**Kick-off: unmanned tandem-rotor helicopter**

University flight laboratories and test clubs want a helicopter with a rotor at each end, on which they can study control and drive faults and still carry instruments. They fly it outdoors, then repair it themselves with hand tools, so its workings must be easy to see and reach. We plan 20 a year, at a price in the middle of this market.

It is electric, at 44.4 V nominal, to suit the buyers' chargers. It must hover for 15 minutes with a 6 kg payload slung underneath, 3 kg toward each end. The payload frames already exist and hang from 6 mm bolts. They need at least 180 mm of clear height under the aircraft.

Ready to fly without payload, it should weigh 14 kg. Take-off mass must always stay under the 25 kg class limit. With the rotors turning it must fit a pad 3.3 m long and 2.0 m wide. With the blades off, the body must go into a 1.6 m locker.

Design for 2 g in flight and at touchdown, including a landing on one side. If a motor fails, both rotors must keep turning under power long enough to land. With no power at all, an unpowered descent must remain possible.

It flies in dry weather, from -10 to 40 °C. Batteries must be changed without tools, and a person must be able to make the motors safe by hand. A worn drive must come out without taking the frame apart.

We are a small unmanned-aircraft firm with machining, sheet and tube work, welding, printing and electronics assembly in house. Regular suppliers do castings, mouldings, composites, gears, grinding, heat treatment and coatings.

---

**Two rotors in a 3.3 m space**

I start from the take-off mass. The aircraft should weigh 14 kg, but my parts tally comes nearer 15.9, so I size the lift for 21.9 kg. That averages 107 N per rotor in hover, or 430 N in total at 2 g.

Rotors that do not overlap could be 1.65 m across, 1.65 m apart. Their bare body would be about 1.83 m long and miss the locker. I choose 1.8 m rotors with their hubs 1.2 m apart. They measure 2,995 mm over the discs, and the body without blades is about 1.39 m.

The price is 600 mm of overlap. The front mast leans forward 6 degrees, so that less of the pull in forward flight has to come from cyclic pitch. This lifts the back of its disc to 684 mm, while the rear disc stands at 712. A flexing blade can close those 28 mm, so the rotors must stay in phase. Electronic timing alone would let one stopped motor cause a collision. I link the masts mechanically, turning opposite ways, with the blades 90 degrees apart.

**Power, and what happens when it fails**

Hover needs about 0.89 kW of ideal power. Overlap and uneven flow raise that to 1.15 kW, and blade drag adds 0.8. At 85 % efficiency the batteries give 2.3 kW, or 52 A. Fifteen minutes use 13 Ah, so I take two 16 Ah six-cell packs in series.

One large motor could drive both rotors, but its failure would end powered flight, and the link would carry half the power all the time. I use a motor for each mast. At 1,400 rpm hover takes 1.95 kW / 147 rad/s = 13.3 N m altogether. Each motor gives 1.35 N m, and an 89:10 gear pair makes 12 N m of it, with 16 at the peak. One motor can therefore hold a full-load hover only briefly, which is time to land. A roller clutch in each main gear lets a dead motor drop out, and both rotors stay geared together in an unpowered descent.

The 135 mm main gear is wider than the 80 mm frame and runs out through slots. A gear that fits inside would have about 48 teeth, and the motor would need 2.5 N m, so it would be heavier or need a second stage. I accept the large gear. At 12 N m its teeth carry 12 / 0.0668 = 180 N. The 16 N m peak makes that 240 N, and the tooth stress in warm acetal has still to be worked out. Acetal runs dry on the bought steel pinion, and I treat the gear as a wear part. It is hobbed from a milled blank.

The linking shaft is ground steel tube, 12 mm outside and 8 inside. At 15 N m its plain length sees 55 MPa and twists about 7 degrees, which is small beside the 90 between the blades. Left unsupported over its 1.0 m, it would whirl near 29 Hz while turning at 23. Five bearing supports cut the longest span to 325 mm. Bought mitre gears turn the corners, and a universal joint takes up the 6 degrees. Its yoke slides 1.5 mm each way on a square, milled on the short front shaft. The wall there is down to 0.95 mm, and 15 N m makes about 15,000 / (2 x 72 x 0.95) = 110 MPa. The 4 mm pin holes weaken both shafts too, and need a sum of their own. Over 1.1 m, steel and aluminium differ by about 0.4 mm for 30 K.

**Heads and controls**

A blade weighs 220 g, with its centre about 0.5 m out, so it pulls about 2.4 kN; the grip brings this to 2.5. A through spindle balances one blade against the other, and O-rings let it teeter. The 10 x 18 thrust bearing in each grip has a static rating of only about 2.7 kN. It fits the slim 26 mm grip, but it must be inspected and changed. At 4 % overspeed the pull reaches that rating, so the grip needs a larger thrust bearing, sized for the fastest unpowered descent, and becomes thicker and heavier. The next common size, 10 x 24 x 9, does not pass the 19 mm bore of the fork, so the fork, the pitch arm's seat and the blade bolt have to be worked out with it.

I allow 2 N m of pitching moment per blade. On a 39 mm arm that is 51 N in each of two links. When these pull opposite ways, 30 mm from the mast, the most loaded of the three servo rods, 40 mm out, takes 2 x (2 x 51 x 30) / (3 x 40) = 51 N. An 18 mm horn then needs 0.9 N m, and the servo is rated at 1.1. The links also turn the swashplate. Their rods have plain 3 mm shanks of 17-4PH, so that teetering bends the shank and not a thread. It does so at every turn, so the shank's fatigue must be calculated before release.

**A frame that can be mended**

Two 2 mm side plates with blocks between them leave most of the works in view. Carbon laminate of the same thickness would save about 43 % of the plates' weight. Aluminium is cut on our own laser, and a buyer can saw and drill a repair, so I use 6061. It is also where I give mass away. The holes that locate masts and shaft are reamed in one jig, so both plates match.

At 20 aircraft a year no mould or die pays. Blocks are milled from 6061. Hubs, grips and collars are turned or milled from 7075. Masts and shafts are ground steel stock, cut and cross-drilled. Cases and leg joints are printed in nylon powder, which needs no tools for their ribs and bosses. Blades, bearings, clutches, motors, servos and most electronics are bought.

The rotors excite the frame at 23.3 and 46.7 Hz. Windows in the plates tune its bending, but I estimate that the nearest mode is only 9 % away, and the rotors pass a twist mode as they run up. A ground vibration test must come before flight.

The legs are 16 x 1.5 mm tube. If one skid takes 2 g and the rear leg 60 % of it, 258 N acts 132 mm outside the clamp. That gives 34 N m / 227 mm³ = 150 MPa, against a yield of about 240. Square tubes across the frame carry the leg clamps and the payload bolts.

**Batteries, wires and access**

Both packs lie on a belly tray that hangs by keyholes on six shoulder screws. With the plugs out, one pulls a plunger, slides the tray 7.5 mm forward and lowers it. A yellow arming plug breaks the main circuit by hand.

Motor wires run in clips along one side and signal leads mainly along the other. The controllers sit on a finned lid in the downwash. An 8 V regulator feeds the servos, and a small separate battery takes over if it fails.

Motor mounts, supports and bars go onto one side plate, then the other plate closes the frame. Each mast is built on the bench with its gears and bearings, and slides in from its own end. Top block and gearbox are located by shoulder screws, and the third bearing block is tightened last. Gear guards, swashplates, heads, landing gear, deck, batteries and blades follow. For a new gear, the head, swashplate, twin servo mount, gear guard and end spacer come off, the joint is parted, and the mast unit slides out. The rear one needs a metre of room for its shaft.

**Check against the brief**

- Payload of 6 kg on 6 mm bolts: there are four 6.5 mm holes, but the rear leg passes only about 20 mm under its pair, so the fit of the existing payload frames is to be tested. It is best hung a little aft, because the front rotor carries about 56 % of the weight.
- Hover for 15 minutes at 44.4 V: met on paper with fresh, warm packs and 3 Ah left. At -10 °C or with aged packs that margin may go, so it is to be tested.
- Mass of 14 kg: missed, at an estimated 15.9. Carbon side plates alone would not save 1.9 kg, so this is a question for the buyer: is 15.9 acceptable, plus a little for the larger grip bearings, or may smaller packs cut the hover to under 10 minutes? Under 25 kg at take-off: met, at 21.9.
- Pad: met, at 2,995 by 1,800 mm. Locker: met, at 1.39 m.
- Clear height: met, with 208 mm under the rear leg's clamp screws.
- Loads of 2 g: met on paper for the leg tubes. The nylon leg joints, and the side plates at an estimated 140 MPa, are to be tested. In flight the front rotor lifts about 240 N at 2 g; its mast and head are not yet checked for that, and must be.
- One motor stopped: enough torque on paper for a landing, not for continued hover at full load; how long the motor bears it is to be tested. Unpowered descent: missed, because the grips' thrust bearings leave only 4 % for overspeed. The fastest descent and a grip to stand it have to be worked out, and then tested.
- Battery change by hand: met with nothing slung under the tray, which must drop over 62 mm to clear the frame. With the payload on, it depends on the shape of the existing frames, which we have to ask the buyer for. Making safe by hand: met. Drive removal without opening the frame: met for the mast units and the linking shaft, missed for the six shaft supports, whose dowels stand in both side plates. Shoulder screws must replace them. Repair with hand tools: met for what is screwed or pinned; pressed clutches and bonded bearings need a press or heat, and each grip's thrust bearing is shut in behind pressed fork bushes. We therefore sell these as spares already fitted in their hubs, blocks, gearboxes, shaft supports and swashplates, and each grip complete with all its bearings and bushes, at a higher price.
- Dry weather, -10 to 40 °C: the link's growth is covered; controller temperature is to be tested. The acetal gears swell into their 0.2 mm of backlash as they warm, so the cold mesh setting is still to be found. The radial bearings have shields only, and the thrust bearings are open.
- Price: not costed; parts and hours must be priced and set against the market before release.

The main gears' teeth stand 26 mm out of the frame at each side, and out of its end as well, where they could catch a hand. Each gear therefore has a clear guard in two halves, bent warm and bonded from 1.5 mm polycarbonate sheet. One screw of each half also holds the end spacer, the other goes into the motor mount. Threadlocker cracks polycarbonate, so these screws have a nylon patch instead. The guards add about 0.1 kg.

The motor wires lie open in the frame. That keeps them easy to inspect, but while the arming plug is in, only the person who fits or pulls it may come near, with the rotors at rest.

Still missing from the model that follows:

- the larger grip bearings, with grips to suit, the shaft supports' shoulder screws, and the answer on mass, which hold up its release

design.py (build123d, millimetres) builds the pieces and their assembly, and ends with product, the parts list, where each made piece names the folder of its shop programs. Its other words: bodies: what moves as one, the first standing still; joins: how the copies of a body hold; joints: a tree, each at 0 in the pose drawn; stops: copies that meet at the end of a range; loops: pins that close a linkage; couples: gears, screws, belts and cables; cables: drawn only; order: each copy with the way it comes from, and how far; show: about six seconds of the product at work; carries: the load of its use; yearly: how many are made in a year; spec: the ratings, loads, sizes and flows of such a product; drives: what moves each axis; tools: tool points with their payload; balances: it walks, flies, swims or balances. Part 1 of 4:

FILE: design.py
"""Unmanned tandem helicopter: two flybarless two-blade rotors, geared together, on a plate frame with tube skids."""
import math
from collections import defaultdict

from build123d import *


# ---------------------------------------------------------------- sizes
# Layout. The nose is at -y. Each mast has a frame of its own: origin at the hub, z up the mast, y toward the other mast.
MAST_SPACING = 1200
FRONT_HUB_Z = 590
FRONT_TILT = 6
HALF = 40  # half the room between the side plates
PLATE, SKIN = 2, 1.5
OUT = HALF + PLATE
FRONT_APEX, REAR_APEX = -252, -357  # where the linking shaft meets each mast
CARDAN_Y = 148  # universal joint, from the front mast
FRONT = Location((0, -MAST_SPACING / 2, FRONT_HUB_Z), (FRONT_TILT, 0, 0))
CARDAN = (FRONT * Pos(0, CARDAN_Y, FRONT_APEX)).position
SHAFT_Z = CARDAN.Z
REAR = Location((0, MAST_SPACING / 2, SHAFT_Z - REAR_APEX), (0, 0, 180))

FRONT_PITCH, REAR_PITCH = 3, -3
REAR_LAG = 10

# Threads and seats
PITCH = {3: 0.5, 4: 0.7, 5: 0.8, 6: 1.0}
CLEAR = {3: 3.4, 4: 4.5}
WASHER_T = 0.5  # M3
SIDE_THREAD = 7  # depth of the M3 threads that the side plates are screwed to
LEAD_IN = 0.4
PIN_D, PIN_L = 4, 24  # ISO 8752
DOWEL_D, DOWEL_L = 3, 8  # ISO 2338; they locate the shaft supports
LOCATOR_D, LOCATOR_L, LOCATOR_B, LOCATOR_REAMED = 4, 6, 7, 5.5  # shoulder screws locate top block and gearbox
DOWEL_DEPTH, LOCATOR_DEPTH = DOWEL_L - PLATE + 1, LOCATOR_L - PLATE + LOCATOR_B + 1
FLOAT_HOLE = 3.6  # the third block of each mast finds its place on the mast before it is tightened
MAST_BEARING, SHAFT_BEARING = (15, 28, 7), (12, 24, 6)  # 6902, 6901
GRIP_BEARING, SWASH_BEARING = (10, 19, 5), (30, 37, 4)  # 6800, 6706
LIFT_BEARING, PULL_BEARING = (15, 28, 9), (10, 18, 5.5)  # thrust bearings 51102, F10-18M
BOND = 0.02  # the thin rings slide into H7 seats; their glue is retaining compound, which lets go when heated
MAST_SEAT, SHAFT_SEAT, GRIP_SEAT, SWASH_SEAT = (size[1] + BOND for size in (MAST_BEARING, SHAFT_BEARING, GRIP_BEARING, SWASH_BEARING))
RELIEF = 0.5  # between a shoulder and the ring that it must not touch
LIFT_RECESS = LIFT_BEARING[1] + 1  # the thrust bearing takes no side load

# Blades
ROTOR_R = 900
BOLT_R = 104
BLADE_L = ROTOR_R - BOLT_R
CHORD, NOSE_Y = 57, 17  # the leading edge lies NOSE_Y ahead of the bolt
BLADE_T, TRAILING_T = 7.4, 1.0
ROOT_T, ROOT_W, ROOT_END = 14, 40, 22  # the standard root of an 800 mm blade
ROOT_FLAT, ROOT_BLEND, ROOT_NARROW, FULL_CHORD = 20, 80, 120, 145  # along the blade, from the bolt
BLADE_BOLT, BOLT_L, BOLT_PLAIN = 5, 38, 28  # its plain shank runs through the blade and into both cheeks
BUSH_D, BUSH_FLANGE_D, BUSH_FLANGE_T, BUSH_PRESS = 8, 11, 1, 0.02  # bushes in the fork carry the bolt right up to the blade
FOLD = (-110, 126)  # lag and lead, until the root meets the fork

# Rotor head
MAST_D, MAST_BORE, MAST_TOP = 15, 9, -13
HUB_D, HUB_HALF, HUB_NECK, HUB_FOOT, HUB_TOP, HUB_EAR = 22, 32, 11, -46, 13, 15
CROSS_BOLT_Z, CROSS_HOLE = -21, 4.1
PINCH_Y, PINCH_Z, SLIT, SLIT_TOP = 11.5, -40, 1, -30
SPINDLE_D, SPINDLE_HALF, SPINDLE_CLEAR, SPINDLE_THREAD = 10, 66, 11, 13
DAMPER_BORE, DAMPER_DEPTH, DAMPER_CORD, DAMPER_PITCH = 14.4, 9.4, 2.5, 2.8
DAMPER_SPACER_D, DAMPER_SPACER_L = 12.8, 3  # it clears the dampers' bore over the whole teeter of 1.3 degrees
BUTTON_D, BUTTON_TOP, BUTTON_SEAT = 43, 22, 18.8
GRIP_START, GRIP_D, GRIP_SHOULDER, FORK_D, FORK_TIP_D = 33.5, 26, 68, 36, 31
FORK_ROOT, FORK_END, FORK_W, FORK_FACE = 74, 114, 27, 14
INNER_BEARING_X, PULL_X, OUTER_BEARING_X, PULL_BORE = 34, 55, 61, 18.4
ARM_R, ARM_T, ARM_SEAT, ARM_BACK, ARM_END, ARM_SCREW_SEAT = 39, 10, 11, 19, 56, 16
ARM_SCREWS = (43, 51)
PIVOT_D, PIVOT_L, PIVOT_M, PIVOT_B = 6, 20, 5, 9.5  # shoulder screw ISO 7379: shoulder and thread
PIVOT_NECK, PIVOT_NECKW, PIVOT_RELIEF, PIVOT_HEAD, PIVOT_K, PIVOT_HEX, PIVOT_SOCKET = 3.86, 2.4, 2, 10, 4.5, 3, 2.4
PIVOT_HALF = PIVOT_L / 2
LINK_BUSH_D, LINK_BUSH_L, LINK_BUSH_FLANGE = 8, 6, 1
LINK_L, LINK_BODY, LINK_HALF, LINK_T, LINK_WEB = 120, 40, PIVOT_HALF - LINK_BUSH_FLANGE - 0.1, 12, 6
LINK_ROD_D, LINK_ROD_L, LINK_ROD_IN = 3, 100, 30  # the rod reaches so far into the drive link
LINK_ROD_THREADS = (6, 9)  # in the drive link and in the ball link; the plain shank between them bends as the head teeters
LINK_RELIEF_D, LINK_RELIEF, LINK_SOCKET = 3.6, 16, 25  # depths in the drive link: room for the rod to bend, then a reamed socket that holds its shank

# Swashplate and its controls
SWASH_SPHERE, SWASH_RACE, SWASH_RACE_W = 22, 26, 9  # spherical plain bearing GE15C
INNER_R, OUTER_R, OUTER_DROP = 30, 40, 9.5  # ball circles; the outer one lies under the centre
OUTER_T, SWASH_BEARING_Z = 6, -12.5
KEEPER_R, SNAP_WIRE, SNAP_GAP = 21.2, 2, 4  # three screws and a snap ring DIN 7993 hold the bearing from below
BALL_D, BALL_NECK, STAND_OFF, BALL_TOP, SOCKET_L, SOCKET_THREAD = 7, 4.4, 6, 4, 18, 10
ROD_L = 82
GUIDE_PIN_D, GUIDE_PIN_L, GUIDE_BALL_D = 4, 22, 8
GUIDE_W, GUIDE_TOP, GUIDE_SLOT, GUIDE_SLOT_W = 12, -96, (-153, -100), 5
GUIDE_SCREWS = (-160, -169)
SERVO_L, SERVO_W, SERVO_UP, SERVO_DOWN, SERVO_AXIS, EAR_T = 40, 20, 10, 27, 10, 2.5  # standard servo case
SERVO_HOLES = (48, 10)
SERVO_LEAD, LEAD_BOSS, LEAD_NOTCH = 23, (3.5, 2), (4, 5.5)  # the lead's outlet behind the ears, and its way through the mount: width, reach
HORN_R, HORN_FACE, HORN_SWING = 18, 16, 45
SERVO_Z = -198  # middle of the cases
TWIN_X, TWIN_Y = 16.5, -36
SINGLE_Y, SINGLE_T = OUTER_R + HORN_FACE + STAND_OFF, 7
MOUNT_TOP, MOUNT_FOOT = -154, -227.5
NOSE_FRONT, TWIN_WEB, TWIN_LEG = -56, 6, 6
NOSE_SLOT = (17, 11, -164)  # width, height, level
TWIN_SIDE = [(-47, -166), (-47, -220)]
SINGLE_SIDE = [(SINGLE_Y + SINGLE_T / 2, z) for z in (-162, -220)]

# Mast blocks
TOP_Z, TOP_T, TOP_NOSE, TOP_NOSE_HALF, TOP_BACK = -148, 12, -51, 31.5, 21
TOP_SIDE, TOP_LOCATOR = [(y, TOP_Z - TOP_T / 2) for y in (0, 14)], (7, TOP_Z - TOP_T / 2)
NOSE_SCREWS = [(x, -42) for x in (27.5, -27.5)]  # into the twin servo mount
LIFT_Z = TOP_Z - 9  # back of the thrust bearing
COLLAR_BODY, COLLAR_SEAT, COLLAR_SLIT, RING_LAND, SHAFT_LAND = 8.5, 3.5, 2, 19, 15.6
MAST_COLLAR, SHAFT_COLLAR = (MAST_D, 30, RING_LAND, 0.5), (12, 26, SHAFT_LAND, 3.5)  # bore, outside, and the nose's diameter and length
MAGNET, MAGNET_POCKET, SENSOR, SENSOR_GAP = (4, 2), (4.1, 2.2), (9.5, 12, 15), 1.5  # in the lift collar, so that it turns with the rotor
BLOCK_T, BLOCK_W, BLOCK_BOSS, BLOCK_SIDE = 10, 20, 38, 5.5
FRONT_BLOCK_Z, REAR_BLOCK_Z = -333, -278
MAST_SPACER_H = 3
FACE_HOLE_X = 28  # screws in the faces of blocks and bars

# Main drive
GEAR_MODULE, GEAR_TEETH, PINION_TEETH, TOOTH_SHIFT, BACKLASH = 1.5, 89, 10, 0.4, 0.15
GEAR_Z, GEAR_T, GEAR_CORE, GEAR_WEB, GEAR_RECESS = -320, 12, 10, 4, (28, 58)
GEAR_SCREW_R, GEAR_SCREW_SEAT = 21.5, 4.5
MOTOR_Y = GEAR_MODULE * (GEAR_TEETH + PINION_TEETH) / 2
CLUTCH, CLUTCH_PRESS = (20, 26, 26), 0.04  # roller clutch HFL2026 in an R6 seat
CLUTCH_TOP = -300
GEAR_HUB_D, GEAR_FLANGE_D, GEAR_FLANGE_T = 32, 54, 6
SLEEVE_HEAD_D, SLEEVE_TOP, SLEEVE_FOOT, CIRCLIP_Z = 26, -291.8, -330, -327.5
SLEEVE_PIN_Z, SLEEVE_FILLET = SLEEVE_TOP - 4, 0.8
MOTOR_D, MOTOR_L, MOTOR_PCD, MOTOR_SHAFT = 50, 48, 30, 6  # 4025 outrunner
MOTOR_Z, MOTOR_PLATE_T, MOTOR_PLATE_Y, MOTOR_LIP, MOTOR_SCREW_SEAT = -310, 8, (47, 104), 4, 4
MOTOR_SIDE = [(y, MOTOR_Z - MOTOR_PLATE_T / 2) for y in (65, 94)]
PINION_WAY, MOTOR_SCREW_BORE = 20, 7.5
SIGHT_SLOT, EARTH_X = (14, 5, -323), 22  # in the mount's back: a slot to see the mesh by (width, height, level), and two brass bonding screws
MESH_SETTING, MESH_SLOT = 1, CLEAR[3]  # the motor mount slides so far each way in slots of the side plates
GEAR_SLOT = (58, -334, -317.5)  # in the side plates: end, floor, roof
GUARD_R, GUARD_BACK, GUARD_MOUTH, GUARD_T, GUARD_GAP = 72, 58, -43, 1.5, 3  # clear guards round the teeth outside the frame; the gap is above and below the gear
GUARD_SIDE = (79.5, MOTOR_Z - MOTOR_PLATE_T / 2)  # their thread in the motor mount

# Gearboxes and linking shaft; z from the apex of the gears
MITRE_MODULE, MITRE_TEETH, MITRE_FACE, MITRE_BACK, MITRE_HUB, MITRE_PIN = 1.5, 24, 8, 28, 26, 23.5
BOX_HALF, BOX_TOP, BOX_FOOT, BOX_FRONT, BOX_BACK, BOX_WING = 27.5, 24, -31, -24, 37, 23
ROOM_HALF, ROOM_TOP, ROOM_R, BOX_BOSS = 23.5, 21, 9, 36
COVER_T, COVER_RECESS, COVER_SPIGOT = 3, 22, 1.5
COVER_SCREWS = [(x, z) for x in (-ROOM_HALF, ROOM_HALF) for z in (BOX_FOOT + 4, BOX_TOP - 4)]
BOX_SIDE, BOX_LOCATOR = [((BOX_WING + BOX_BACK) / 2, z) for z in (-10, 10)], ((BOX_WING + BOX_BACK) / 2, 0)
KNOCK_OUT = 6  # a plugged thread behind the mast gear's pin, to drive it out by
SHAFT_D, SHAFT_BORE, SHAFT_TOE = SHAFT_COLLAR[0], 8, 12
YOKE_D, YOKE_L, YOKE_FLOOR, YOKE_PIN = 25, 28, 14, 21  # DIN 808
SQUARE, SQUARE_L, SQUARE_PLAY, END_FLOAT = 10, 16, 0.1, 1.5  # the stub shaft's greased square slides so far each way in its yoke
STUB_L = CARDAN_Y - YOKE_FLOOR - SHAFT_TOE - END_FLOAT
SHAFT_L = MAST_SPACING / 2 - SHAFT_TOE - CARDAN.Y - YOKE_FLOOR
SUPPORT_T, SUPPORT_HALF, SUPPORT_SIDE, SUPPORT_POST, POST_THREAD = 9, 16, 9, 22, 8
STUB_SUPPORT_Y, SUPPORTS_Y = 105, (-352, -215, 10, 335, 455)  # the deck is screwed to these five

# Frame
BELLY_Z = 262
DECK_Z = SHAFT_Z + SUPPORT_HALF
DECK_TOP = DECK_Z + SKIN
DECK_Y = (-365, 470)
BAR_W, BAR_T, BAR_SIDE, BAR_WINDOW = 22, 10, 6, (21, 6.5)
PYLON_Y, BRACE_BARS = 110, (-165, -295)  # the X brace, in the rear mast's frame
SPACER_D, SPACER_Z = 6, 338
NOSE_SPACER, PYLON_SPACER, TAIL_SPACER = (-50, -282), (92, -226), (330, 298)
TRAY_BARS = (-314, -85, 144)  # a battery lies in each bay
STUD, TRAY_SLIDE = (5.5, 1.6, 8.5, 2.4), 7.5  # the tray hangs by keyholes on screws DIN 923 (shoulder and head: across, high), and slides forward to come off
TRAY_Z = BELLY_Z + SKIN - STUD[1]
LATCH_D, LATCH_PITCH, LATCH_PIN, LATCH_TRAVEL, LATCH_THREAD = 8, 1, 4, 4, 15  # index plunger; its pin stands in the front bar's window
LATCH_AF, LATCH_HEX, LATCH_KNOB, LATCH_KNOBH, LATCH_BLOCK_H, LATCH_PLAY = 10, 5, 18, 17, 14, 0.2
BOOM_Y, BOOM_BARS = 235, (30, 250)  # a plate under the rising tail closes the frame against twist
NOSE_PLATE_Y = (-50, 60)

# Landing gear
TRACK, TUBE_D, TUBE_WALL, BEND_R, LEG_SPLAY = 430, 16, 1.5, 56, 18
LEGS_Y, ARCH_Z = (-445, 175), (253, 221)
RUBBER_D, RUBBER_L, RUBBER_BORE, PLUG_D = 28, 20, 15.5, 13.5
SKID_Z = RUBBER_D / 2
LEG_FOOT = 12  # a leg ends so far from the skid's axis
SKID_TAIL, SKID_KNEE, SKID_RISE, SKID_NOSE = 235, -585, 50, 33
TEE_D, TEE_L, TEE_REACH, GLUE_GAP = 22, 26, 44, 0.3
RIGGER, RIGGER_WALL, RIGGER_HALF, RIGGER_EYE, CLAMP_X = 25, 1.5, 160, 149, 78
HEAD_WAY, PAYLOAD_HOLE = 8, 6.5  # screws bear on one wall only: their heads, or sleeves under them, pass the other
CLAMP_SLEEVE = (7.8, 4.2, 22.5)  # outside, bore, length
SADDLE_H, CAP_H, CLAMP_W, CLAMP_HALF, CLAMP_SCREW, CLAMP_GAP, CAP_SEAT = 16, 12, 10, 14.5, 11, 0.4, 10
GUSSET_W, GUSSET_H, GUSSET_WALL = 23, 54, 4

# Equipment
# Keyed plugs: width, height, length in the socket, length outside. Their latches and contacts are left out
QS8, XT90, XT30, PHASE_PLUG = (28, 14, 12, 22), (21, 10, 10, 18), (10, 5, 5, 13), (15, 15, 10, 12)
JST_XA, JST_PUD, JST_GH, JST_XH, SIGNAL_PLUG = (8, 4.4, 5, 2.8), (12, 6.3, 5, 2.8), (7.5, 4.2, 4, 2), (20, 5, 6, 2), (20, 6, 4, 3)
PACK, PACK_GAP = (72, 195, 62), 2
PACKS_Y = [y - BAR_W / 2 - PACK_GAP - PACK[1] / 2 for y in TRAY_BARS[1:]]
PACK_SOCKET_Z, BALANCE_Z, SERVO_SOCKET_Z = 22, 48, 38
STRAP_W, STRAP_T = 20, 1.5
WALL = 2  # printed cases
ESC_BOX, ESC_BOX_AT, ESC_EARS = (33, 135, 53), (OUT, -390, 353), (-370, -325)
LID_T, FIN_H, FIN_T, FIN_PITCH = 2, 6, 1.5, 7.5  # the lid is the controllers' heat sink, with upright fins in the downwash
ESC, ESCS_Y, ESC_THREAD = (24, 46, 40), (5 * FIN_PITCH, 12 * FIN_PITCH), 6  # along the box
ESC_SCREWS = [(y * FIN_PITCH, z) for y in (-2, 2) for z in (-12, 12)]
FAN, FAN_HOLES, FAN_BORE = (30, 10), 24, 27.6
PILOT = 2.2  # for 2.9 tapping screws
CASE, CASE_Y = (46, 104, 30), 140
BOARD, BOARD_T, BOARD_HOLES, BOARD_HOLE, BOARD_Z = (40, 84), 1.6, (33, 77), 2.4, 7
HEADER_H, SUPPLY_SOCKET = 7, (12, 13, 7)  # the board's upright sockets, and those that lie at its ends
SUPPLY_PINS = [(x, end * (BOARD[1] / 2 - SUPPLY_SOCKET[1])) for x in (-2.5, 2.5) for end in (-1, 1)]
SERVO_PLUGS = [(x, y) for y in (-20, 20) for x in (-12, 0, 12)]  # on the board
CASE_FEET = (14, 28)
AUTOPILOT, PAD_T = (29, 50, 11), 3
RADIO, RADIO_AT, RADIO_EARS = (36, 112, 47), (OUT, -178, 353), (-165, -112)
SMA, SMA_PITCH, SMA_L = 6.35, 0.706, 5  # aerial sockets, 1/4-36 UNS
STUB_AERIAL, STUB_AERIAL_AT = (4, 28), (5, 106, RADIO[2])
WHIP_AERIAL, WHIP_AERIAL_AT = (6, 85), (24, 90, 0)  # it hangs in the clear, toward the ground station
BRACKET_Y, BRACKET_Z, BRACKET_H, BRACKET_REACH, BRACKET_FLANGE, BRACKET_T = -275, 308, 34, 124, 36, 3
BRACKET_BOLTS = [(BRACKET_Y - BRACKET_FLANGE + 6, BRACKET_Z + dz) for dz in (8, BRACKET_H - 8)]
BRACKET_EYES = [(BRACKET_REACH - 7, BRACKET_Z + dz) for dz in (6, BRACKET_H - 6)] + [(OUT + 18, BRACKET_Z + 6)]
HOLDER_Y, HOLDER_Z, HOLDER_T, HOLDER_WING, HOLDER_EARS = (140, 195), (331, 434), 2, 14, (152, 185)
SERVO_PACK, SERVO_PACK_Z = (21, 48, 80), 361
PLUG_Y, POWER_Y, GNSS_Y, UNIT_THREAD = -40, -150, 250, 9
ALTIMETER, ALTIMETER_AT = (21, 35, 14), (-26.5, 213)  # under the deck; it looks down behind the rear leg
POWER, GNSS, ARMING = (48, 60, 24), (34, 50, 32), (32, 18, 23)
GROMMETS, GROMMET_HOLE = [(-20, -88), (14, -82), (-18, 295)], 14

# Wiring
MAIN_WIRE, MOTOR_WIRE, SERVO_WIRE, DATA_WIRE, THIN_WIRE = 6.5, 5.5, 2.5, 2, 1.5  # over the insulation; the first two are 8 and 10 AWG silicone wire
WIRE_BEND = 3.2  # radius, in diameters
CLIP_T, CLIP_REACH, MOTOR_CLIP, SERVO_CLIP = 1.2, 8, 12, 6  # P-clips, and the bundles that they are for
POSTS_Y = [y + SUPPORT_T / 2 for y in SUPPORTS_Y]
LONE_CLIP_Y = 212
SIGNAL_CLIPS = dict(zip(POSTS_Y, (SERVO_CLIP, 10, 12, SERVO_CLIP)))  # along the deck's left edge
MOTOR_CLIPS = dict.fromkeys([*POSTS_Y[1:3], LONE_CLIP_Y, POSTS_Y[3]], MOTOR_CLIP)  # along its right edge
MOTOR_LEAD, MOTOR_CLIP_Z = (HALF - CLIP_T - MOTOR_CLIP / 2, 22, 9), -288  # the wires' outlet on the stator, and the clip that keeps them off the bell

X, Y, Z = Vector(1, 0, 0), Vector(0, 1, 0), Vector(0, 0, 1)
UP = (Align.CENTER, Align.CENTER, Align.MIN)
SIDES = (1, -1)


# ---------------------------------------------------------------- features
def outline(corners, plane=Plane.XY):
    """A face through corners (u, v) or (u, v, radius)."""
    points = [Vector(c[0], c[1]) for c in corners]
    runs = []
    for k, (corner, p) in enumerate(zip(corners, points)):
        if len(corner) == 2:
            runs.append([p])
            continue
        a, b = (points[k - 1] - p).normalized(), (points[(k + 1) % len(points)] - p).normalized()
        half = math.radians(a.get_angle(b)) / 2
        reach = corner[2] / math.tan(half)
        runs.append([p + a * reach, p + (a + b).normalized() * corner[2] * (1 / math.sin(half) - 1), p + b * reach])
    edges = []
    for run, following in zip(runs, runs[1:] + runs[:1]):
        if len(run) == 3:
            edges.append(Edge.make_three_point_arc(*run))
        if (following[0] - run[-1]).length > 1e-6:
            edges.append(Edge.make_line(run[-1], following[0]))
    return plane * Face(Wire(edges))


def window(u0, u1, v0, v1, r=0):
    return [(u, v, r) if r else (u, v) for u, v in ((u0, v0), (u1, v0), (u1, v1), (u0, v1))]


def mirrored(corners):
    """A symmetric outline from its right half."""
    return corners + [(-c[0], *c[1:]) for c in reversed(corners)]


def prism(corners, axis, start, end, mode=Mode.ADD):
    """Extrudes an outline in (y, z), (x, z) or (x, y) along the third axis."""
    plane, way = {"x": (Plane.YZ.offset(start), X), "y": (Plane.XZ.offset(-start), Y), "z": (Plane.XY.offset(start), Z)}[axis]
    extrude(outline(corners, plane), amount=end - start, dir=way, mode=mode)


def turned(profile, axis="z", mode=Mode.ADD):
    """Revolves a profile of (radius, place along the axis)."""
    if axis == "z":
        revolve(outline(profile, Plane.XZ), Axis.Z, mode=mode)
    else:
        revolve(outline([(c[1], c[0], *c[2:]) for c in profile]), Axis.X, mode=mode)


def facing(spot, way):
    return Plane(origin=spot, z_dir=way).location


def bosses(d, length, way, *spots, mode=Mode.ADD):
    with Locations(*[facing(spot, way) for spot in spots]):
        Cylinder(d / 2, length, align=UP, mode=mode)


def holes(d, depth, way, *spots):
    bosses(d, depth, way, *spots, mode=Mode.SUBTRACT)


def tapped(m, depth, way, *spots):
    """Blind threads, drilled three pitches deeper."""
    holes(m, depth, way, *spots)
    holes(m - PITCH[m], depth + 3 * PITCH[m], way, *spots)


def seat(d, depth, way, spot):
    """A bearing seat with its lead-in."""
    holes(d, depth, way, spot)
    with Locations(facing(spot, way)):
        Cone(d / 2 + LEAD_IN, d / 2, LEAD_IN, align=UP, mode=Mode.SUBTRACT)


def side_threads(spots):
    for side in SIDES:
        tapped(3, SIDE_THREAD, -side * X, *[(side * HALF, y, z) for y, z in spots])


def locator_holes(y, z):
    for side in SIDES:
        tapped(3, LOCATOR_DEPTH, -side * X, (side * HALF, y, z))
        holes(LOCATOR_D, LOCATOR_REAMED, -side * X, (side * HALF, y, z))


def port(spot, way, across=(1, 0, 0)):
    """The mouth of a socket: its z axis points out, and its x axis along the plug's width."""
    return Plane(origin=spot, x_dir=across, z_dir=way).location


def keyed(w, h):
    """A plug's section; two cut corners let it in one way round only."""
    k = h / 4
    return [(-w / 2, -h / 2), (w / 2 - k, -h / 2), (w / 2, k - h / 2), (w / 2, h / 2 - k), (w / 2 - k, h / 2), (-w / 2, h / 2)]


def sockets(plug, *ports):
    w, h, inside, _ = plug
    for place in ports:
        extrude(outline(keyed(w, h), Plane(place)), amount=inside, dir=along(place, -Z), mode=Mode.SUBTRACT)


def tube(d, bore, z0, z1, edge=LEAD_IN):
    """Profile of a ring or a bar with its outer edges chamfered."""
    return [(bore / 2, z0), (d / 2 - edge, z0), (d / 2, z0 + edge), (d / 2, z1 - edge), (d / 2 - edge, z1), (bore / 2, z1)]


def polar(r, angle):
    return r * math.cos(math.radians(angle)), r * math.sin(math.radians(angle))


def on(frame, *point):
    return (frame * Pos(*point)).position


def along(frame, way):
    return on(frame, *way) - frame.position


def side_view(frame, y, z, *r):
    """A place in a mast's frame as (y, z) of the side plate."""
    p = on(frame, 0, y, z)
    return (p.Y, p.Z, *r)


def flank(module, teeth, shift, thinning, count=5):
    """An involute flank from root to tip, as (radius, half the tooth's angle in degrees)."""
    pressure = math.radians(20)
    pitch = module * teeth / 2
    base, root, tip = pitch * math.cos(pressure), pitch + module * (shift - 1.25), pitch + module * (shift + 1)
    thickness = module * (math.pi / 2 + 2 * shift * math.tan(pressure)) - thinning

    def half(r):
        roll = math.acos(min(base / r, 1))
        return math.degrees(thickness / 2 / pitch + math.tan(pressure) - pressure - math.tan(roll) + roll)

    start = max(root, base)
    radii = [root] * (root < base) + [start + (tip - start) * k / (count - 1) for k in range(count)]
    return [(r, half(r)) for r in radii]


def spur_face(teeth, shift, thinning, z):
    """A spur gear's section, with a tooth toward +x."""
    side, edges = flank(GEAR_MODULE, teeth, shift, thinning, 3), []
    for k in range(teeth):
        turn = 360 * k / teeth
        rise = [Vector(*polar(r, turn - a), z) for r, a in side]
        fall = [Vector(*polar(r, turn + a), z) for r, a in side]
        for run in (rise, fall):
            edges += [Edge.make_line(*run[:2])] * (len(run) > 3) + [Edge.make_three_point_arc(*run[-3:])]
        edges += [Edge.make_line(rise[-1], fall[-1]), Edge.make_line(fall[0], Vector(*polar(side[0][0], turn + 360 / teeth - side[0][1]), z))]
    return Face(Wire(edges))


# ---------------------------------------------------------------- rotor
BLADE_SECTIONS = [(-ROOT_END - 1, 1.3 * ROOT_T), (ROOT_FLAT, 1.3 * ROOT_T), (ROOT_BLEND, BLADE_T), (BLADE_L + 1, BLADE_T)]  # place, thickness


def skin(s, thickness):
    """(y, z) on the upper side of a symmetric four-digit section, at the share s of the chord."""
    form = 0.2969 * math.sqrt(s) - 0.126 * s - 0.3516 * s ** 2 + 0.2843 * s ** 3 - 0.1036 * s ** 4
    return NOSE_Y - CHORD * s, 5 * (thickness - 0.3 * TRAILING_T) * form + s * TRAILING_T / 2


def aerofoil(x, thickness):
    upper = [Vector(x, *skin((k / 10) ** 2, thickness)) for k in range(11)]
    points = upper[:0:-1] + [Vector(p.X, p.Y, -p.Z) for p in upper]
    return Face(Wire([Edge.make_spline(points, parameters=list(range(len(points)))), Edge.make_line(points[-1], points[0])]))


TAIL_Y, ROOT_BACK = NOSE_Y - CHORD, NOSE_Y - ROOT_W
BLADE_PLAN = [(-ROOT_END, NOSE_Y + 2, 16), (BLADE_L, NOSE_Y + 2), (BLADE_L, TAIL_Y - 2), (FULL_CHORD, TAIL_Y - 2, 20), (ROOT_NARROW, ROOT_BACK, 30),
              (ROOT_FLAT, ROOT_BACK, 30), (-ROOT_END, -14, 12)]


def make_blade():
    """Bought in matched pairs, with the bush and the balance weight moulded in."""
    with BuildPart() as blade:
        loft([aerofoil(*section) for section in BLADE_SECTIONS], ruled=True)
        prism(BLADE_PLAN, "z", -ROOT_T / 2, ROOT_T / 2, Mode.INTERSECT)
        holes(BLADE_BOLT + 0.1, ROOT_T, Z, (0, 0, -ROOT_T / 2))
    return blade.part


BUSH_R, BUSH_TOP = (BUSH_D + BUSH_PRESS) / 2, FORK_FACE + BUSH_FLANGE_T
FORK_BUSH = [(BUSH_R - LEAD_IN, ROOT_T / 2), (BUSH_R, ROOT_T / 2 + LEAD_IN), (BUSH_R, FORK_FACE), (BUSH_FLANGE_D / 2, FORK_FACE), (BUSH_FLANGE_D / 2, BUSH_TOP)]


def make_fork_bush():
    bore = (BLADE_BOLT + 0.1) / 2
    with BuildPart() as bush:
        turned(FORK_BUSH + [(bore, BUSH_TOP), (bore, ROOT_T / 2)])
    return bush.part


GRIP_OUTSIDE = [(GRIP_D / 2 - 1, GRIP_START), (GRIP_D / 2, GRIP_START + 1), (GRIP_D / 2, OUTER_BEARING_X), (FORK_D / 2, GRIP_SHOULDER), (FORK_TIP_D / 2, FORK_END)]
# The outboard bearing floats in its seat, so that the thrust bearing alone takes the blade's pull.
GRIP_FORK_BORE = [(GRIP_SEAT / 2, FORK_END), (GRIP_SEAT / 2, OUTER_BEARING_X - RELIEF), (PULL_BORE / 2, OUTER_BEARING_X - RELIEF), (PULL_BORE / 2, PULL_X), (SPINDLE_CLEAR / 2, PULL_X)]
INNER_SHOULDER, SHOULDER_BORE = INNER_BEARING_X + GRIP_BEARING[2], 16.6
GRIP_ROOT_BORE = [(SPINDLE_CLEAR / 2, INNER_SHOULDER + RELIEF), (SHOULDER_BORE / 2, INNER_SHOULDER + RELIEF), (SHOULDER_BORE / 2, INNER_SHOULDER), (GRIP_SEAT / 2, INNER_SHOULDER),
                  (GRIP_SEAT / 2, GRIP_START + LEAD_IN), (GRIP_SEAT / 2 + LEAD_IN, GRIP_START)]


def make_grip():
    with BuildPart() as grip:
        turned(GRIP_OUTSIDE + GRIP_FORK_BORE + GRIP_ROOT_BORE, "x")
        prism([(0, -FORK_W / 2), (FORK_END, -FORK_W / 2, 10), (FORK_END, FORK_W / 2, 10), (0, FORK_W / 2)], "z", -FORK_D, FORK_D, Mode.INTERSECT)
        prism(window(FORK_ROOT, FORK_END + 10, -ROOT_T / 2, ROOT_T / 2, 4.5), "y", -FORK_W, FORK_W, Mode.SUBTRACT)
        prism(window(0, ARM_END + 3, -ARM_T / 2 - 0.03, ARM_T / 2 + 0.03, 2.5), "y", ARM_SEAT, FORK_W, Mode.SUBTRACT)  # keys the pitch arm
        holes(3, ARM_SEAT, -Y, *[(x, ARM_SEAT, 0) for x in ARM_SCREWS])
        holes(BUSH_D, FORK_D, Z, (BOLT_R, 0, -FORK_D / 2))
        for side in SIDES:
            holes(BUSH_FLANGE_D + 1, 5, side * Z, (BOLT_R, 0, side * FORK_FACE))
    return grip.part


def make_pitch_arm():
    plan = [(ARM_END, ARM_SEAT), (ARM_END, ARM_BACK, 2), (ARM_SCREWS[0] - 4, ARM_BACK, 5), (PIVOT_HALF + 17, ARM_R + PIVOT_M, 5), (PIVOT_HALF, ARM_R + PIVOT_M, 1),
            (PIVOT_HALF, ARM_R - PIVOT_M, 1), (INNER_BEARING_X, ARM_SEAT, 2)]
    with BuildPart() as arm:
        prism(plan, "z", -ARM_T / 2, ARM_T / 2)
        holes(CLEAR[3], ARM_BACK, Y, *[(x, ARM_SEAT, 0) for x in ARM_SCREWS])
        holes(6, ARM_BACK - ARM_SCREW_SEAT + 1, Y, *[(x, ARM_SCREW_SEAT, 0) for x in ARM_SCREWS])
        tapped(PIVOT_M, PIVOT_B + 2, X, (PIVOT_HALF, ARM_R, 0))
    return arm.part


LINK_MOUTH, LINK_SOCKET_D, LINK_THREAD = (0, 0, -LINK_BODY), LINK_ROD_D + BOND, LINK_ROD_IN + 1


def make_drive_link():
    with BuildPart() as link:
        prism(mirrored([(LINK_HALF, LINK_T / 2), (LINK_HALF, -10, 6), (LINK_WEB / 2, -LINK_BODY, 1)]), "y", -LINK_WEB / 2, LINK_WEB / 2)
        prism(window(-LINK_HALF, LINK_HALF, -LINK_T / 2, LINK_T / 2), "y", -LINK_T / 2, LINK_T / 2)
        holes(LINK_BUSH_D, 2 * LINK_HALF, X, (-LINK_HALF, 0, 0))
        tapped(LINK_ROD_D, LINK_THREAD, Z, LINK_MOUTH)
        holes(LINK_SOCKET_D, LINK_SOCKET, Z, LINK_MOUTH)
        holes(LINK_RELIEF_D, LINK_RELIEF, Z, LINK_MOUTH)
    return link.part


def make_link_rod():
    r = LINK_ROD_D / 2
    with BuildPart() as rod:
        turned([(0, -LINK_ROD_L), (r - LEAD_IN, -LINK_ROD_L), (r, LEAD_IN - LINK_ROD_L), (r, -LEAD_IN), (r - LEAD_IN, 0), (0, 0)])
    return rod.part


def make_rotor_hub():
    r = HUB_D / 2
    body = mirrored([(5, HUB_TOP, 2), (r + 1, 5, 6), (r + 1, SLIT_TOP + 3, 6), (HUB_EAR, SLIT_TOP - 4, 4), (HUB_EAR, HUB_FOOT, 3)])
    with BuildPart() as hub:
        prism(body, "x", -HUB_NECK, HUB_NECK)
        turned(tube(HUB_D, 0, -HUB_HALF, HUB_HALF), "x")
        holes(SPINDLE_CLEAR, 2 * HUB_HALF, X, (-HUB_HALF, 0, 0))
        seat(MAST_D, MAST_TOP - HUB_FOOT + 2, Z, (0, 0, HUB_FOOT))
        prism(window(-SLIT / 2, SLIT / 2, HUB_FOOT, SLIT_TOP), "y", -HUB_EAR, HUB_EAR, Mode.SUBTRACT)
        holes(CROSS_HOLE, 2 * HUB_NECK, X, (-HUB_NECK, 0, CROSS_BOLT_Z))
        holes(3, HUB_TOP, -Z, (0, 0, HUB_TOP))
        for side in SIDES:
            seat(DAMPER_BORE, DAMPER_DEPTH, -side * X, (side * HUB_HALF, 0, 0))
            holes(CLEAR[3], HUB_NECK, side * X, (0, side * PINCH_Y, PINCH_Z))
            holes(3, HUB_NECK, -side * X, (0, side * PINCH_Y, PINCH_Z))
    return hub.part


BUTTON_OUTSIDE = [(5, HUB_TOP), (5, BUTTON_TOP - 4.5), (7, BUTTON_TOP - 2.5), (BUTTON_D / 2 - 0.5, BUTTON_TOP - 2), (BUTTON_D / 2, BUTTON_TOP - 1.5), (BUTTON_D / 2, BUTTON_TOP - 0.5), (BUTTON_D / 2 - 0.5, BUTTON_TOP)]


def make_head_button():
    with BuildPart() as button:
        turned(BUTTON_OUTSIDE + [(3, BUTTON_TOP), (3, BUTTON_SEAT), (CLEAR[3] / 2, BUTTON_SEAT), (CLEAR[3] / 2, HUB_TOP)])
    return button.part


def make_spindle():
    with BuildPart() as spindle:
        turned(tube(SPINDLE_D, 0, -SPINDLE_HALF, SPINDLE_HALF), "x")
        for side in SIDES:
            tapped(6, SPINDLE_THREAD, -side * X, (side * SPINDLE_HALF, 0, 0))
    return spindle.part


DAMPER_SPACER = window(SPINDLE_D / 2 + 0.05, DAMPER_SPACER_D / 2, 0, DAMPER_SPACER_L)  # it bears on the inner ring alone


def make_damper_spacer():
    with BuildPart() as spacer:
        turned(DAMPER_SPACER)
    return spacer.part


# ---------------------------------------------------------------- swashplate and servo mounts
INNER_FLANGE, RACE_SEAT, SWASH_SPIGOT = INNER_R - STAND_OFF, SWASH_RACE + BOND, SWASH_BEARING[0] - BOND
SNAP_Z, SNAP_GROOVE_R = SWASH_BEARING_Z - SNAP_WIRE / 2, SNAP_WIRE / 2 + 0.1
SPIGOT_END = SNAP_Z - 1.5 * SNAP_WIRE
INNER_OUTSIDE = [(SWASH_SPIGOT / 2 - LEAD_IN, SPIGOT_END), (SWASH_SPIGOT / 2, SPIGOT_END + LEAD_IN), (SWASH_SPIGOT / 2, SWASH_BEARING_Z + SWASH_BEARING[2]),
                 (16, SWASH_BEARING_Z + SWASH_BEARING[2]), (16, -4), (INNER_FLANGE + 0.5, -4), (INNER_FLANGE + 0.5, 3.5), (INNER_FLANGE - 0.5, SWASH_RACE_W / 2)]
INNER_BORE = [(RACE_SEAT / 2 + LEAD_IN, SWASH_RACE_W / 2), (RACE_SEAT / 2, SWASH_RACE_W / 2 - LEAD_IN), (RACE_SEAT / 2, -SWASH_RACE_W / 2), (12, -SWASH_RACE_W / 2),
              (12, SNAP_Z), (13, SPIGOT_END)]  # flared, so that it clears the mast as it tilts


def make_swash_inner_ring():
    with BuildPart() as ring:
        turned(INNER_OUTSIDE + INNER_BORE)
        with Locations((0, 0, SNAP_Z)):
            Torus((SWASH_BEARING[0] - SNAP_WIRE) / 2 + SNAP_GROOVE_R, SNAP_GROOVE_R, mode=Mode.SUBTRACT)
        prism(window(-INNER_R, INNER_R, -INNER_FLANGE, INNER_FLANGE), "z", -20, 20, Mode.INTERSECT)
        for side in SIDES:
            tapped(3, SIDE_THREAD, -side * Y, (0, side * INNER_FLANGE, 0))
    return ring.part


SWASH_ARMS = (-30, -150, 90)  # 60 degrees each side of outboard, and inboard
KEEPERS = [(*polar(KEEPER_R, angle), SWASH_BEARING_Z) for angle in SWASH_ARMS]


def make_swash_outer_ring():
    tip, top = OUTER_R - STAND_OFF, OUTER_T / 2 - OUTER_DROP
    plan = []
    for angle in sorted(SWASH_ARMS):
        plan += [(*tuple(Vector(tip, w).rotate(Axis.Z, angle))[:2], 1.5) for w in (-6, 6)] + [(*polar(25, angle + 60), 16)]
    with BuildPart() as ring:
        prism(plan, "z", top - OUTER_T, top)
        holes(SWASH_BEARING[1] - 2.4, OUTER_T, -Z, (0, 0, top))
        seat(SWASH_SEAT, SWASH_BEARING[2], Z, (0, 0, SWASH_BEARING_Z))
        holes(3, OUTER_T, Z, *KEEPERS)
        for angle in SWASH_ARMS:
            tapped(3, SIDE_THREAD, polar(-1, angle) + (0,), (*polar(tip, angle), -OUTER_DROP))
    return ring.part


GUIDE_PIN_SHANK = STAND_OFF + BALL_TOP + 6


def make_guide_pin():
    r = GUIDE_PIN_D / 2
    with BuildPart() as pin:
        turned([(0, -GUIDE_PIN_SHANK), (1.1, -GUIDE_PIN_SHANK), (1.5, 0.4 - GUIDE_PIN_SHANK), (1.5, 0), (r, 0), (r, GUIDE_PIN_L - LEAD_IN), (r - LEAD_IN, GUIDE_PIN_L), (0, GUIDE_PIN_L)])
        holes(1.5, GUIDE_PIN_D, X, (-r, 0, GUIDE_PIN_L - 2))  # for a tommy bar
    return pin.part


GUIDE_Y, GUIDE_BORE = SINGLE_Y - GUIDE_W / 2, GUIDE_BALL_D + 0.2


def make_swash_guide():
    """A ball on the swashplate's pin runs up and down the bore, and keeps the outer ring from turning."""
    half = GUIDE_SLOT_W / 2
    with BuildPart() as guide:
        prism(window(-GUIDE_W / 2, GUIDE_W / 2, GUIDE_SCREWS[1] - 5, GUIDE_TOP, 1.5), "y", SINGLE_Y - GUIDE_W, SINGLE_Y)
        prism(window(-half, half, *GUIDE_SLOT, half), "y", 0, SINGLE_Y, Mode.SUBTRACT)
        holes(GUIDE_BORE, GUIDE_TOP - GUIDE_SLOT[0], -Z, (0, GUIDE_Y, GUIDE_TOP))
        holes(CLEAR[3], GUIDE_W, -Y, *[(0, SINGLE_Y, z) for z in GUIDE_SCREWS])
    return guide.part


def servo_window(x):
    return window(x - SERVO_W / 2 - 0.5, x + SERVO_W / 2 + 0.5, SERVO_Z - SERVO_L / 2 - 0.5, SERVO_Z + SERVO_L / 2 + 0.5, 2.5)


def lead_notch(x):
    w, reach = LEAD_NOTCH
    return window(x - w / 2, x + w / 2, SERVO_Z - SERVO_L / 2 - 0.5 - reach, SERVO_Z, 1.6)


def servo_screws(x, y):
    return [(x + a * SERVO_HOLES[1] / 2, y, SERVO_Z + b * SERVO_HOLES[0] / 2) for a in SIDES for b in SIDES]


def make_twin_servo_mount():
    w, h, level = NOSE_SLOT
    with BuildPart() as mount:
        prism(window(-HALF, HALF, MOUNT_FOOT, MOUNT_TOP), "y", NOSE_FRONT, TWIN_Y)
        prism(window(TWIN_LEG - HALF, HALF - TWIN_LEG, MOUNT_FOOT - 10, SERVO_Z + SERVO_L / 2 + 0.5, 4), "y", NOSE_FRONT, TWIN_Y - TWIN_WEB, Mode.SUBTRACT)
        for side in SIDES:
            x = side * TWIN_X
            prism(servo_window(x), "y", NOSE_FRONT, TWIN_Y, Mode.SUBTRACT)
            prism(lead_notch(x), "y", NOSE_FRONT, TWIN_Y, Mode.SUBTRACT)
            prism(window(x - w / 2, x + w / 2, level - h / 2, level + h / 2, 2.5), "y", NOSE_FRONT, TWIN_Y, Mode.SUBTRACT)
            tapped(3, SIDE_THREAD, -Y, *servo_screws(x, TWIN_Y))
        tapped(3, SIDE_THREAD, -Z, *[(x, y, MOUNT_TOP) for x, y in NOSE_SCREWS])
        side_threads(TWIN_SIDE)
    return mount.part


def make_single_servo_mount():
    back = SINGLE_Y + SINGLE_T
    with BuildPart() as mount:
        prism(window(-HALF, HALF, MOUNT_FOOT, MOUNT_TOP), "y", SINGLE_Y, back)
        prism(servo_window(HORN_R), "y", SINGLE_Y, back, Mode.SUBTRACT)
        prism(lead_notch(HORN_R), "y", SINGLE_Y, back, Mode.SUBTRACT)
        prism(window(-29, 0, MOUNT_FOOT + 7, GUIDE_SCREWS[1] - 8, 6), "y", SINGLE_Y, back, Mode.SUBTRACT)
        holes(3, SINGLE_T, Y, *servo_screws(HORN_R, SINGLE_Y), *[(0, SINGLE_Y, z) for z in GUIDE_SCREWS])
        side_threads(SINGLE_SIDE)
    return mount.part


# ---------------------------------------------------------------- masts and drive
FRONT_MAST_FOOT, REAR_MAST_FOOT = FRONT_BLOCK_Z - BLOCK_T + 1, REAR_APEX + BOX_FOOT - MAST_BEARING[2]


def mast(foot, apex, bolt_way):
    with BuildPart() as shaft:
        turned(tube(MAST_D, MAST_BORE, foot, MAST_TOP))
        holes(CROSS_HOLE, MAST_D, bolt_way, Z * CROSS_BOLT_Z - bolt_way * MAST_D / 2)
        holes(PIN_D, MAST_D, Y, *[(0, -MAST_D / 2, z) for z in (SLEEVE_PIN_Z, apex - MITRE_PIN)])
    return shaft.part


def make_front_mast():
    return mast(FRONT_MAST_FOOT, FRONT_APEX, Y)


def make_rear_mast():
    return mast(REAR_MAST_FOOT, REAR_APEX, X)


PINION_PIN = MITRE_PIN - SHAFT_TOE  # the shafts lie along z, from the pinion's end
SHAFT_PINS = (PINION_PIN, SHAFT_L - YOKE_PIN + YOKE_FLOOR)


def make_stub_shaft():
    flat = (SQUARE - SQUARE_PLAY) / 2
    with BuildPart() as shaft:
        turned(tube(SHAFT_D, SHAFT_BORE, 0, STUB_L))
        holes(PIN_D, SHAFT_D, X, (-SHAFT_D / 2, 0, PINION_PIN))
        for axis in "xy":
            for side in SIDES:
                prism(window(side * flat, side * SHAFT_D, STUB_L - SQUARE_L, STUB_L), axis, -SHAFT_D, SHAFT_D, Mode.SUBTRACT)
    return shaft.part


def make_linking_shaft():
    with BuildPart() as shaft:
        turned(tube(SHAFT_D, SHAFT_BORE, 0, SHAFT_L))
        holes(PIN_D, SHAFT_D, X, *[(-SHAFT_D / 2, 0, z) for z in SHAFT_PINS])
    return shaft.part


def make_top_block():
    plan = mirrored([(HALF, TOP_BACK), (HALF, -6), (26, -6, 5), (26, -31, 5), (TOP_NOSE_HALF, -36, 3), (TOP_NOSE_HALF, TOP_NOSE, 11)])
    with BuildPart() as block:
        prism(plan, "z", TOP_Z - TOP_T, TOP_Z)
        prism(window(-HALF, HALF, TOP_NOSE, -19), "z", TOP_Z - TOP_T, MOUNT_TOP, Mode.SUBTRACT)
        holes(21, TOP_T, -Z, (0, 0, TOP_Z))
        seat(MAST_SEAT, MAST_BEARING[2], -Z, (0, 0, TOP_Z))
        holes(LIFT_RECESS, LIFT_Z - TOP_Z + TOP_T, Z, (0, 0, TOP_Z - TOP_T))
        holes(CLEAR[3], TOP_T, -Z, *[(x, y, TOP_Z) for x, y in NOSE_SCREWS])
        side_threads(TOP_SIDE)
        locator_holes(*TOP_LOCATOR)
    return block.part


BLOCK_SCREWS = [(side * BLOCK_SIDE, -BLOCK_T / 2) for side in SIDES]

def make_mast_block():
    w, r = BLOCK_W / 2, BLOCK_BOSS / 2
    right = [(10, r, 12), (r + 3, w, 6), (HALF, w), (HALF, -w), (r + 3, -w, 6), (10, -r, 12)]
    with BuildPart() as block:
        prism(mirrored(right), "z", -BLOCK_T, 0)
        holes(MAST_BEARING[1] - 4, BLOCK_T, -Z, (0, 0, 0))
        seat(MAST_SEAT, MAST_BEARING[2], -Z, (0, 0, 0))
        holes(3, BLOCK_T, -Z, *[(side * FACE_HOLE_X, 0, 0) for side in SIDES])
        side_threads(BLOCK_SCREWS)
    return block.part


def collar_outside(bore, d, land, nose):
    h = nose + COLLAR_BODY
    return [(land / 2, 0), (land / 2, nose), (d / 2, nose), (d / 2, h - LEAD_IN), (d / 2 - LEAD_IN, h)]


def collar_screw(bore, d, land, nose):
    """(y, z) of the screw across the slit."""
    return (bore + d - 1) / 4, nose + COLLAR_BODY / 2


def collar(size):
    (bore, d, _, nose), (y, z) = size, collar_screw(*size)
    h = nose + COLLAR_BODY
    with BuildPart() as ring:
        turned(collar_outside(*size) + [(bore / 2, h), (bore / 2, 0)])
        prism(window(-COLLAR_SLIT / 2, COLLAR_SLIT / 2, 0, d), "z", 0, h, Mode.SUBTRACT)
        holes(3, d, -X, (0, y, z))
        holes(CLEAR[3], d, X, (0, y, z))
        prism(window(COLLAR_SEAT, d, y - 3, d), "z", 0, h, Mode.SUBTRACT)
    return ring.part


COLLAR_H = MAST_COLLAR[3] + COLLAR_BODY
MAGNET_AT = Vector(0, -MAST_COLLAR[1] / 2, collar_screw(*MAST_COLLAR)[1])


def make_mast_collar():
    with BuildPart() as ring:
        add(collar(MAST_COLLAR))
        holes(*MAGNET_POCKET, Y, MAGNET_AT)
    return ring.part


def make_shaft_collar():
    return collar(SHAFT_COLLAR)


MAST_SPACER = window(MAST_D / 2 + 0.05, RING_LAND / 2, 0, MAST_SPACER_H)


def make_mast_spacer():
    with BuildPart() as spacer:
        turned(MAST_SPACER)
    return spacer.part


CIRCLIP_GROOVE, CIRCLIP_SLOT = 19, 1.3  # DIN 471 for a shaft of 20


def make_freewheel_sleeve():
    r, under_head = CLUTCH[0] / 2, CLUTCH_TOP + 0.2
    with BuildPart() as sleeve:
        turned(tube(CLUTCH[0], MAST_D, SLEEVE_FOOT, SLEEVE_TOP)[:3] + [(r, under_head, SLEEVE_FILLET)] + tube(SLEEVE_HEAD_D, MAST_D, under_head, SLEEVE_TOP)[1:])
        turned(window(CIRCLIP_GROOVE / 2, r, CIRCLIP_Z, CIRCLIP_Z + CIRCLIP_SLOT), mode=Mode.SUBTRACT)
        holes(PIN_D, SLEEVE_HEAD_D, Y, (0, -SLEEVE_HEAD_D / 2, SLEEVE_PIN_Z))
    return sleeve.part


GEAR_SCREWS = [polar(GEAR_SCREW_R, 45 + 90 * k) for k in range(4)]


def make_gear_hub():
    with BuildPart() as hub:
        turned(tube(GEAR_HUB_D, 0, CLUTCH_TOP - CLUTCH[2], CLUTCH_TOP))
        turned(tube(GEAR_FLANGE_D, 0, GEAR_Z, GEAR_Z + GEAR_FLANGE_T))
        seat(CLUTCH[1] - CLUTCH_PRESS, CLUTCH[2], -Z, (0, 0, CLUTCH_TOP))
        holes(3, GEAR_FLANGE_T, Z, *[(x, y, GEAR_Z) for x, y in GEAR_SCREWS])
    return hub.part


def make_main_gear():
    foot = GEAR_Z - GEAR_T
    with BuildPart() as gear:
        extrude(spur_face(GEAR_TEETH, -TOOTH_SHIFT, BACKLASH, foot), amount=GEAR_T, dir=Z)
        holes(GEAR_HUB_D, GEAR_T, Z, (0, 0, foot))
        holes(2 * GEAR_RECESS[1], GEAR_T - GEAR_CORE, Z, (0, 0, foot))
        turned(window(*GEAR_RECESS, foot, GEAR_Z - GEAR_WEB), mode=Mode.SUBTRACT)
        holes(CLEAR[3], GEAR_T, Z, *[(x, y, foot) for x, y in GEAR_SCREWS])
        holes(6, GEAR_T - GEAR_SCREW_SEAT, Z, *[(x, y, foot) for x, y in GEAR_SCREWS])
    return gear.part


MOTOR_SCREWS = [polar(MOTOR_PCD / 2, 45 + 90 * k) for k in range(4)]
EARTH_SCREWS = [(side * EARTH_X, MOTOR_PLATE_Y[1], MOTOR_Z - MOTOR_PLATE_T / 2) for side in SIDES]


def make_motor_mount():
    foot, (front, back) = MOTOR_Z - MOTOR_PLATE_T, MOTOR_PLATE_Y
    spots = [(x, MOTOR_Y + y, foot) for x, y in MOTOR_SCREWS]
    w, h, level = SIGHT_SLOT
    with BuildPart() as mount:
        prism(window(-HALF, HALF, front, back), "z", foot, MOTOR_Z)
        prism(window(-HALF, HALF, back - MOTOR_LIP, back), "z", GEAR_Z - GEAR_T, foot)  # guards the pinion
        holes(PINION_WAY, MOTOR_PLATE_T, Z, (0, MOTOR_Y, foot))
        holes(CLEAR[4], MOTOR_PLATE_T, Z, *spots)
        holes(MOTOR_SCREW_BORE, MOTOR_PLATE_T - MOTOR_SCREW_SEAT, Z, *spots)
        for side in SIDES:
            prism(window(side * 19, side * 29, front + 8, back - 10, 4), "z", foot, MOTOR_Z, Mode.SUBTRACT)
        prism(window(-w / 2, w / 2, level - h / 2, level + h / 2, 2.2), "y", back - MOTOR_LIP, back, Mode.SUBTRACT)
        tapped(3, SIDE_THREAD, -Y, *EARTH_SCREWS)
        side_threads(MOTOR_SIDE + [GUARD_SIDE])
    return mount.part


def gear_guard(side):
    """Half a guard, bent warm and bonded from clear sheet. One tab lies under the end spacer's screw, the other under a screw in the motor mount."""
    r, back, t, slot = GUARD_R, GUARD_BACK, GUARD_T, MESH_SLOT / 2
    foot, top = GEAR_Z - GEAR_T - GUARD_GAP - t, GEAR_Z + GUARD_GAP + t
    (u, v), (y, z), span = NOSE_SPACER, GUARD_SIDE, sorted((side * OUT, side * (OUT + t)))
    shell = [(0.1, -r), (r, -r, 60), (r, back, 28), (OUT, back), (OUT, GUARD_MOUTH), (0.1, GUARD_MOUTH)]
    room = [(-1, t - r), (r - t, t - r, 60 - t), (r - t, back - t, 28 - t), (-1, back - t)]
    with BuildPart() as guard:
        prism([(side * c[0], *c[1:]) for c in shell], "z", foot, top)
        prism([(side * c[0], *c[1:]) for c in room], "z", foot + t, top - t, Mode.SUBTRACT)
        prism(window(side * (OUT - 1), side * (OUT + 4), -10, 10), "z", foot, foot + t, Mode.SUBTRACT)  # clears the front mast block's screws
        prism([(u - 6, top - 1), (u + 20, top - 1), (u + 7, v + 7, 5), (u - 6, v + 7, 5)], "x", *span)
        prism([(back - 1, z - 20), (y + 6.5, z - 20, 14), (y + 6.5, z + 6, 5), (y - 6.5, z + 6, 5), (y - 6.5, z - 5, 2), (back - 1, z - 5)], "x", *span)
        holes(CLEAR[3], t, side * X, (side * OUT, u, v))
        prism(window(y - MESH_SETTING - slot, y + MESH_SETTING + slot, z - slot, z + slot, slot), "x", *span, Mode.SUBTRACT)
    return guard.part


def make_right_gear_guard():
    """Right and left are as seen from the mast's own end of the aircraft."""
    return gear_guard(1)


def make_left_gear_guard():
    return gear_guard(-1)


def make_gearbox():
    floor = BOX_FOOT - MAST_BEARING[2]
    with BuildPart() as box:
        prism(window(-BOX_HALF, BOX_HALF, BOX_FOOT, BOX_TOP, 3), "y", BOX_FRONT, BOX_BACK)
        prism(mirrored([(BOX_HALF, 20), (BOX_HALF, 15, 4.5), (HALF, 15), (HALF, -15), (BOX_HALF, -15, 4.5), (BOX_HALF, -20)]), "y", BOX_WING, BOX_BACK)
        bosses(BOX_BOSS, MAST_BEARING[2], -Z, (0, 0, BOX_FOOT))
        prism(window(-ROOM_HALF, ROOM_HALF, -MITRE_BACK, ROOM_TOP, ROOM_R), "y", BOX_FRONT, MITRE_BACK, Mode.SUBTRACT)
        seat(MAST_SEAT, MAST_BEARING[2], Z, (0, 0, floor))
        holes(22, -floor, Z, (0, 0, floor))
        holes(MAST_D + 1, BOX_TOP, Z, (0, 0, 0))
        seat(SHAFT_SEAT, SHAFT_BEARING[2], Y, (0, MITRE_BACK, 0))
        holes(SHAFT_BEARING[1] - 4, BOX_BACK, Y, (0, 0, 0))
        tapped(3, SIDE_THREAD, Y, *[(x, BOX_FRONT, z) for x, z in COVER_SCREWS])
        holes(KNOCK_OUT, BOX_BACK, Y, (0, 0, -MITRE_PIN))
        side_threads(BOX_SIDE)
        locator_holes(*BOX_LOCATOR)
    return box.part


def make_gearbox_cover():
    face, play = BOX_FRONT - COVER_T, 0.1
    with BuildPart() as cover:
        prism(window(-BOX_HALF, BOX_HALF, BOX_FOOT, BOX_TOP, 3), "y", face, BOX_FRONT)
        prism(window(play - ROOM_HALF, ROOM_HALF - play, play - MITRE_BACK, ROOM_TOP - play, ROOM_R), "y", BOX_FRONT, BOX_FRONT + COVER_SPIGOT)
        holes(COVER_RECESS, COVER_T, Y, (0, face, 0))
        holes(CLEAR[3], COVER_T, Y, *[(x, face, z) for x, z in COVER_SCREWS])
    return cover.part


SUPPORT_SCREWS = [(SUPPORT_T / 2, side * SUPPORT_SIDE) for side in SIDES]


def make_shaft_support():
    h, post = SUPPORT_HALF, SUPPORT_POST
    with BuildPart() as support:
        prism(window(-HALF, HALF, -h, h), "y", 0, SUPPORT_T)
        holes(SHAFT_BEARING[1] - 4, SUPPORT_T, Y, (0, 0, 0))
        seat(SHAFT_SEAT, SHAFT_BEARING[2], Y, (0, 0, 0))
        for side in SIDES:
            prism(window(side * 17, side * 29, -12, 4, 4), "y", 0, SUPPORT_T, Mode.SUBTRACT)
            tapped(3, POST_THREAD, -Z, (side * post, SUPPORT_T / 2, h))
            holes(DOWEL_D, DOWEL_DEPTH, -side * X, (side * HALF, SUPPORT_T / 2, 0))
        side_threads(SUPPORT_SCREWS)
    return support.part


# ---------------------------------------------------------------- frame
def bar_side(y, z):
    return [(y + side * BAR_SIDE, z + BAR_T / 2) for side in SIDES]


def on_plate(place, spots):
    """A block's side holes as (y, z) of the side plate."""
    return [side_view(place, y, z) for y, z in spots]


BOOM_END = side_view(REAR, 60, REAR_MAST_FOOT)
BOOM = Location((0, BOOM_Y, BELLY_Z), (math.degrees(math.atan2(BOOM_END[1] - BELLY_Z, BOOM_END[0] - BOOM_Y)), 0, 0))
RIGGER_Z = [z + SADDLE_H for z in ARCH_Z]
MASTS = [(FRONT, FRONT * Pos(0, 0, FRONT_APEX), FRONT * Pos(0, 0, FRONT_BLOCK_Z)), (REAR, REAR * Pos(0, 0, REAR_APEX), REAR * Pos(0, 0, REAR_BLOCK_Z))]  # mast, gearbox, mast block
SUPPORTS = [FRONT * Pos(0, STUB_SUPPORT_Y, FRONT_APEX)] + [Pos(0, y + SUPPORT_T, SHAFT_Z) * Rot(0, 0, 180) for y in SUPPORTS_Y]
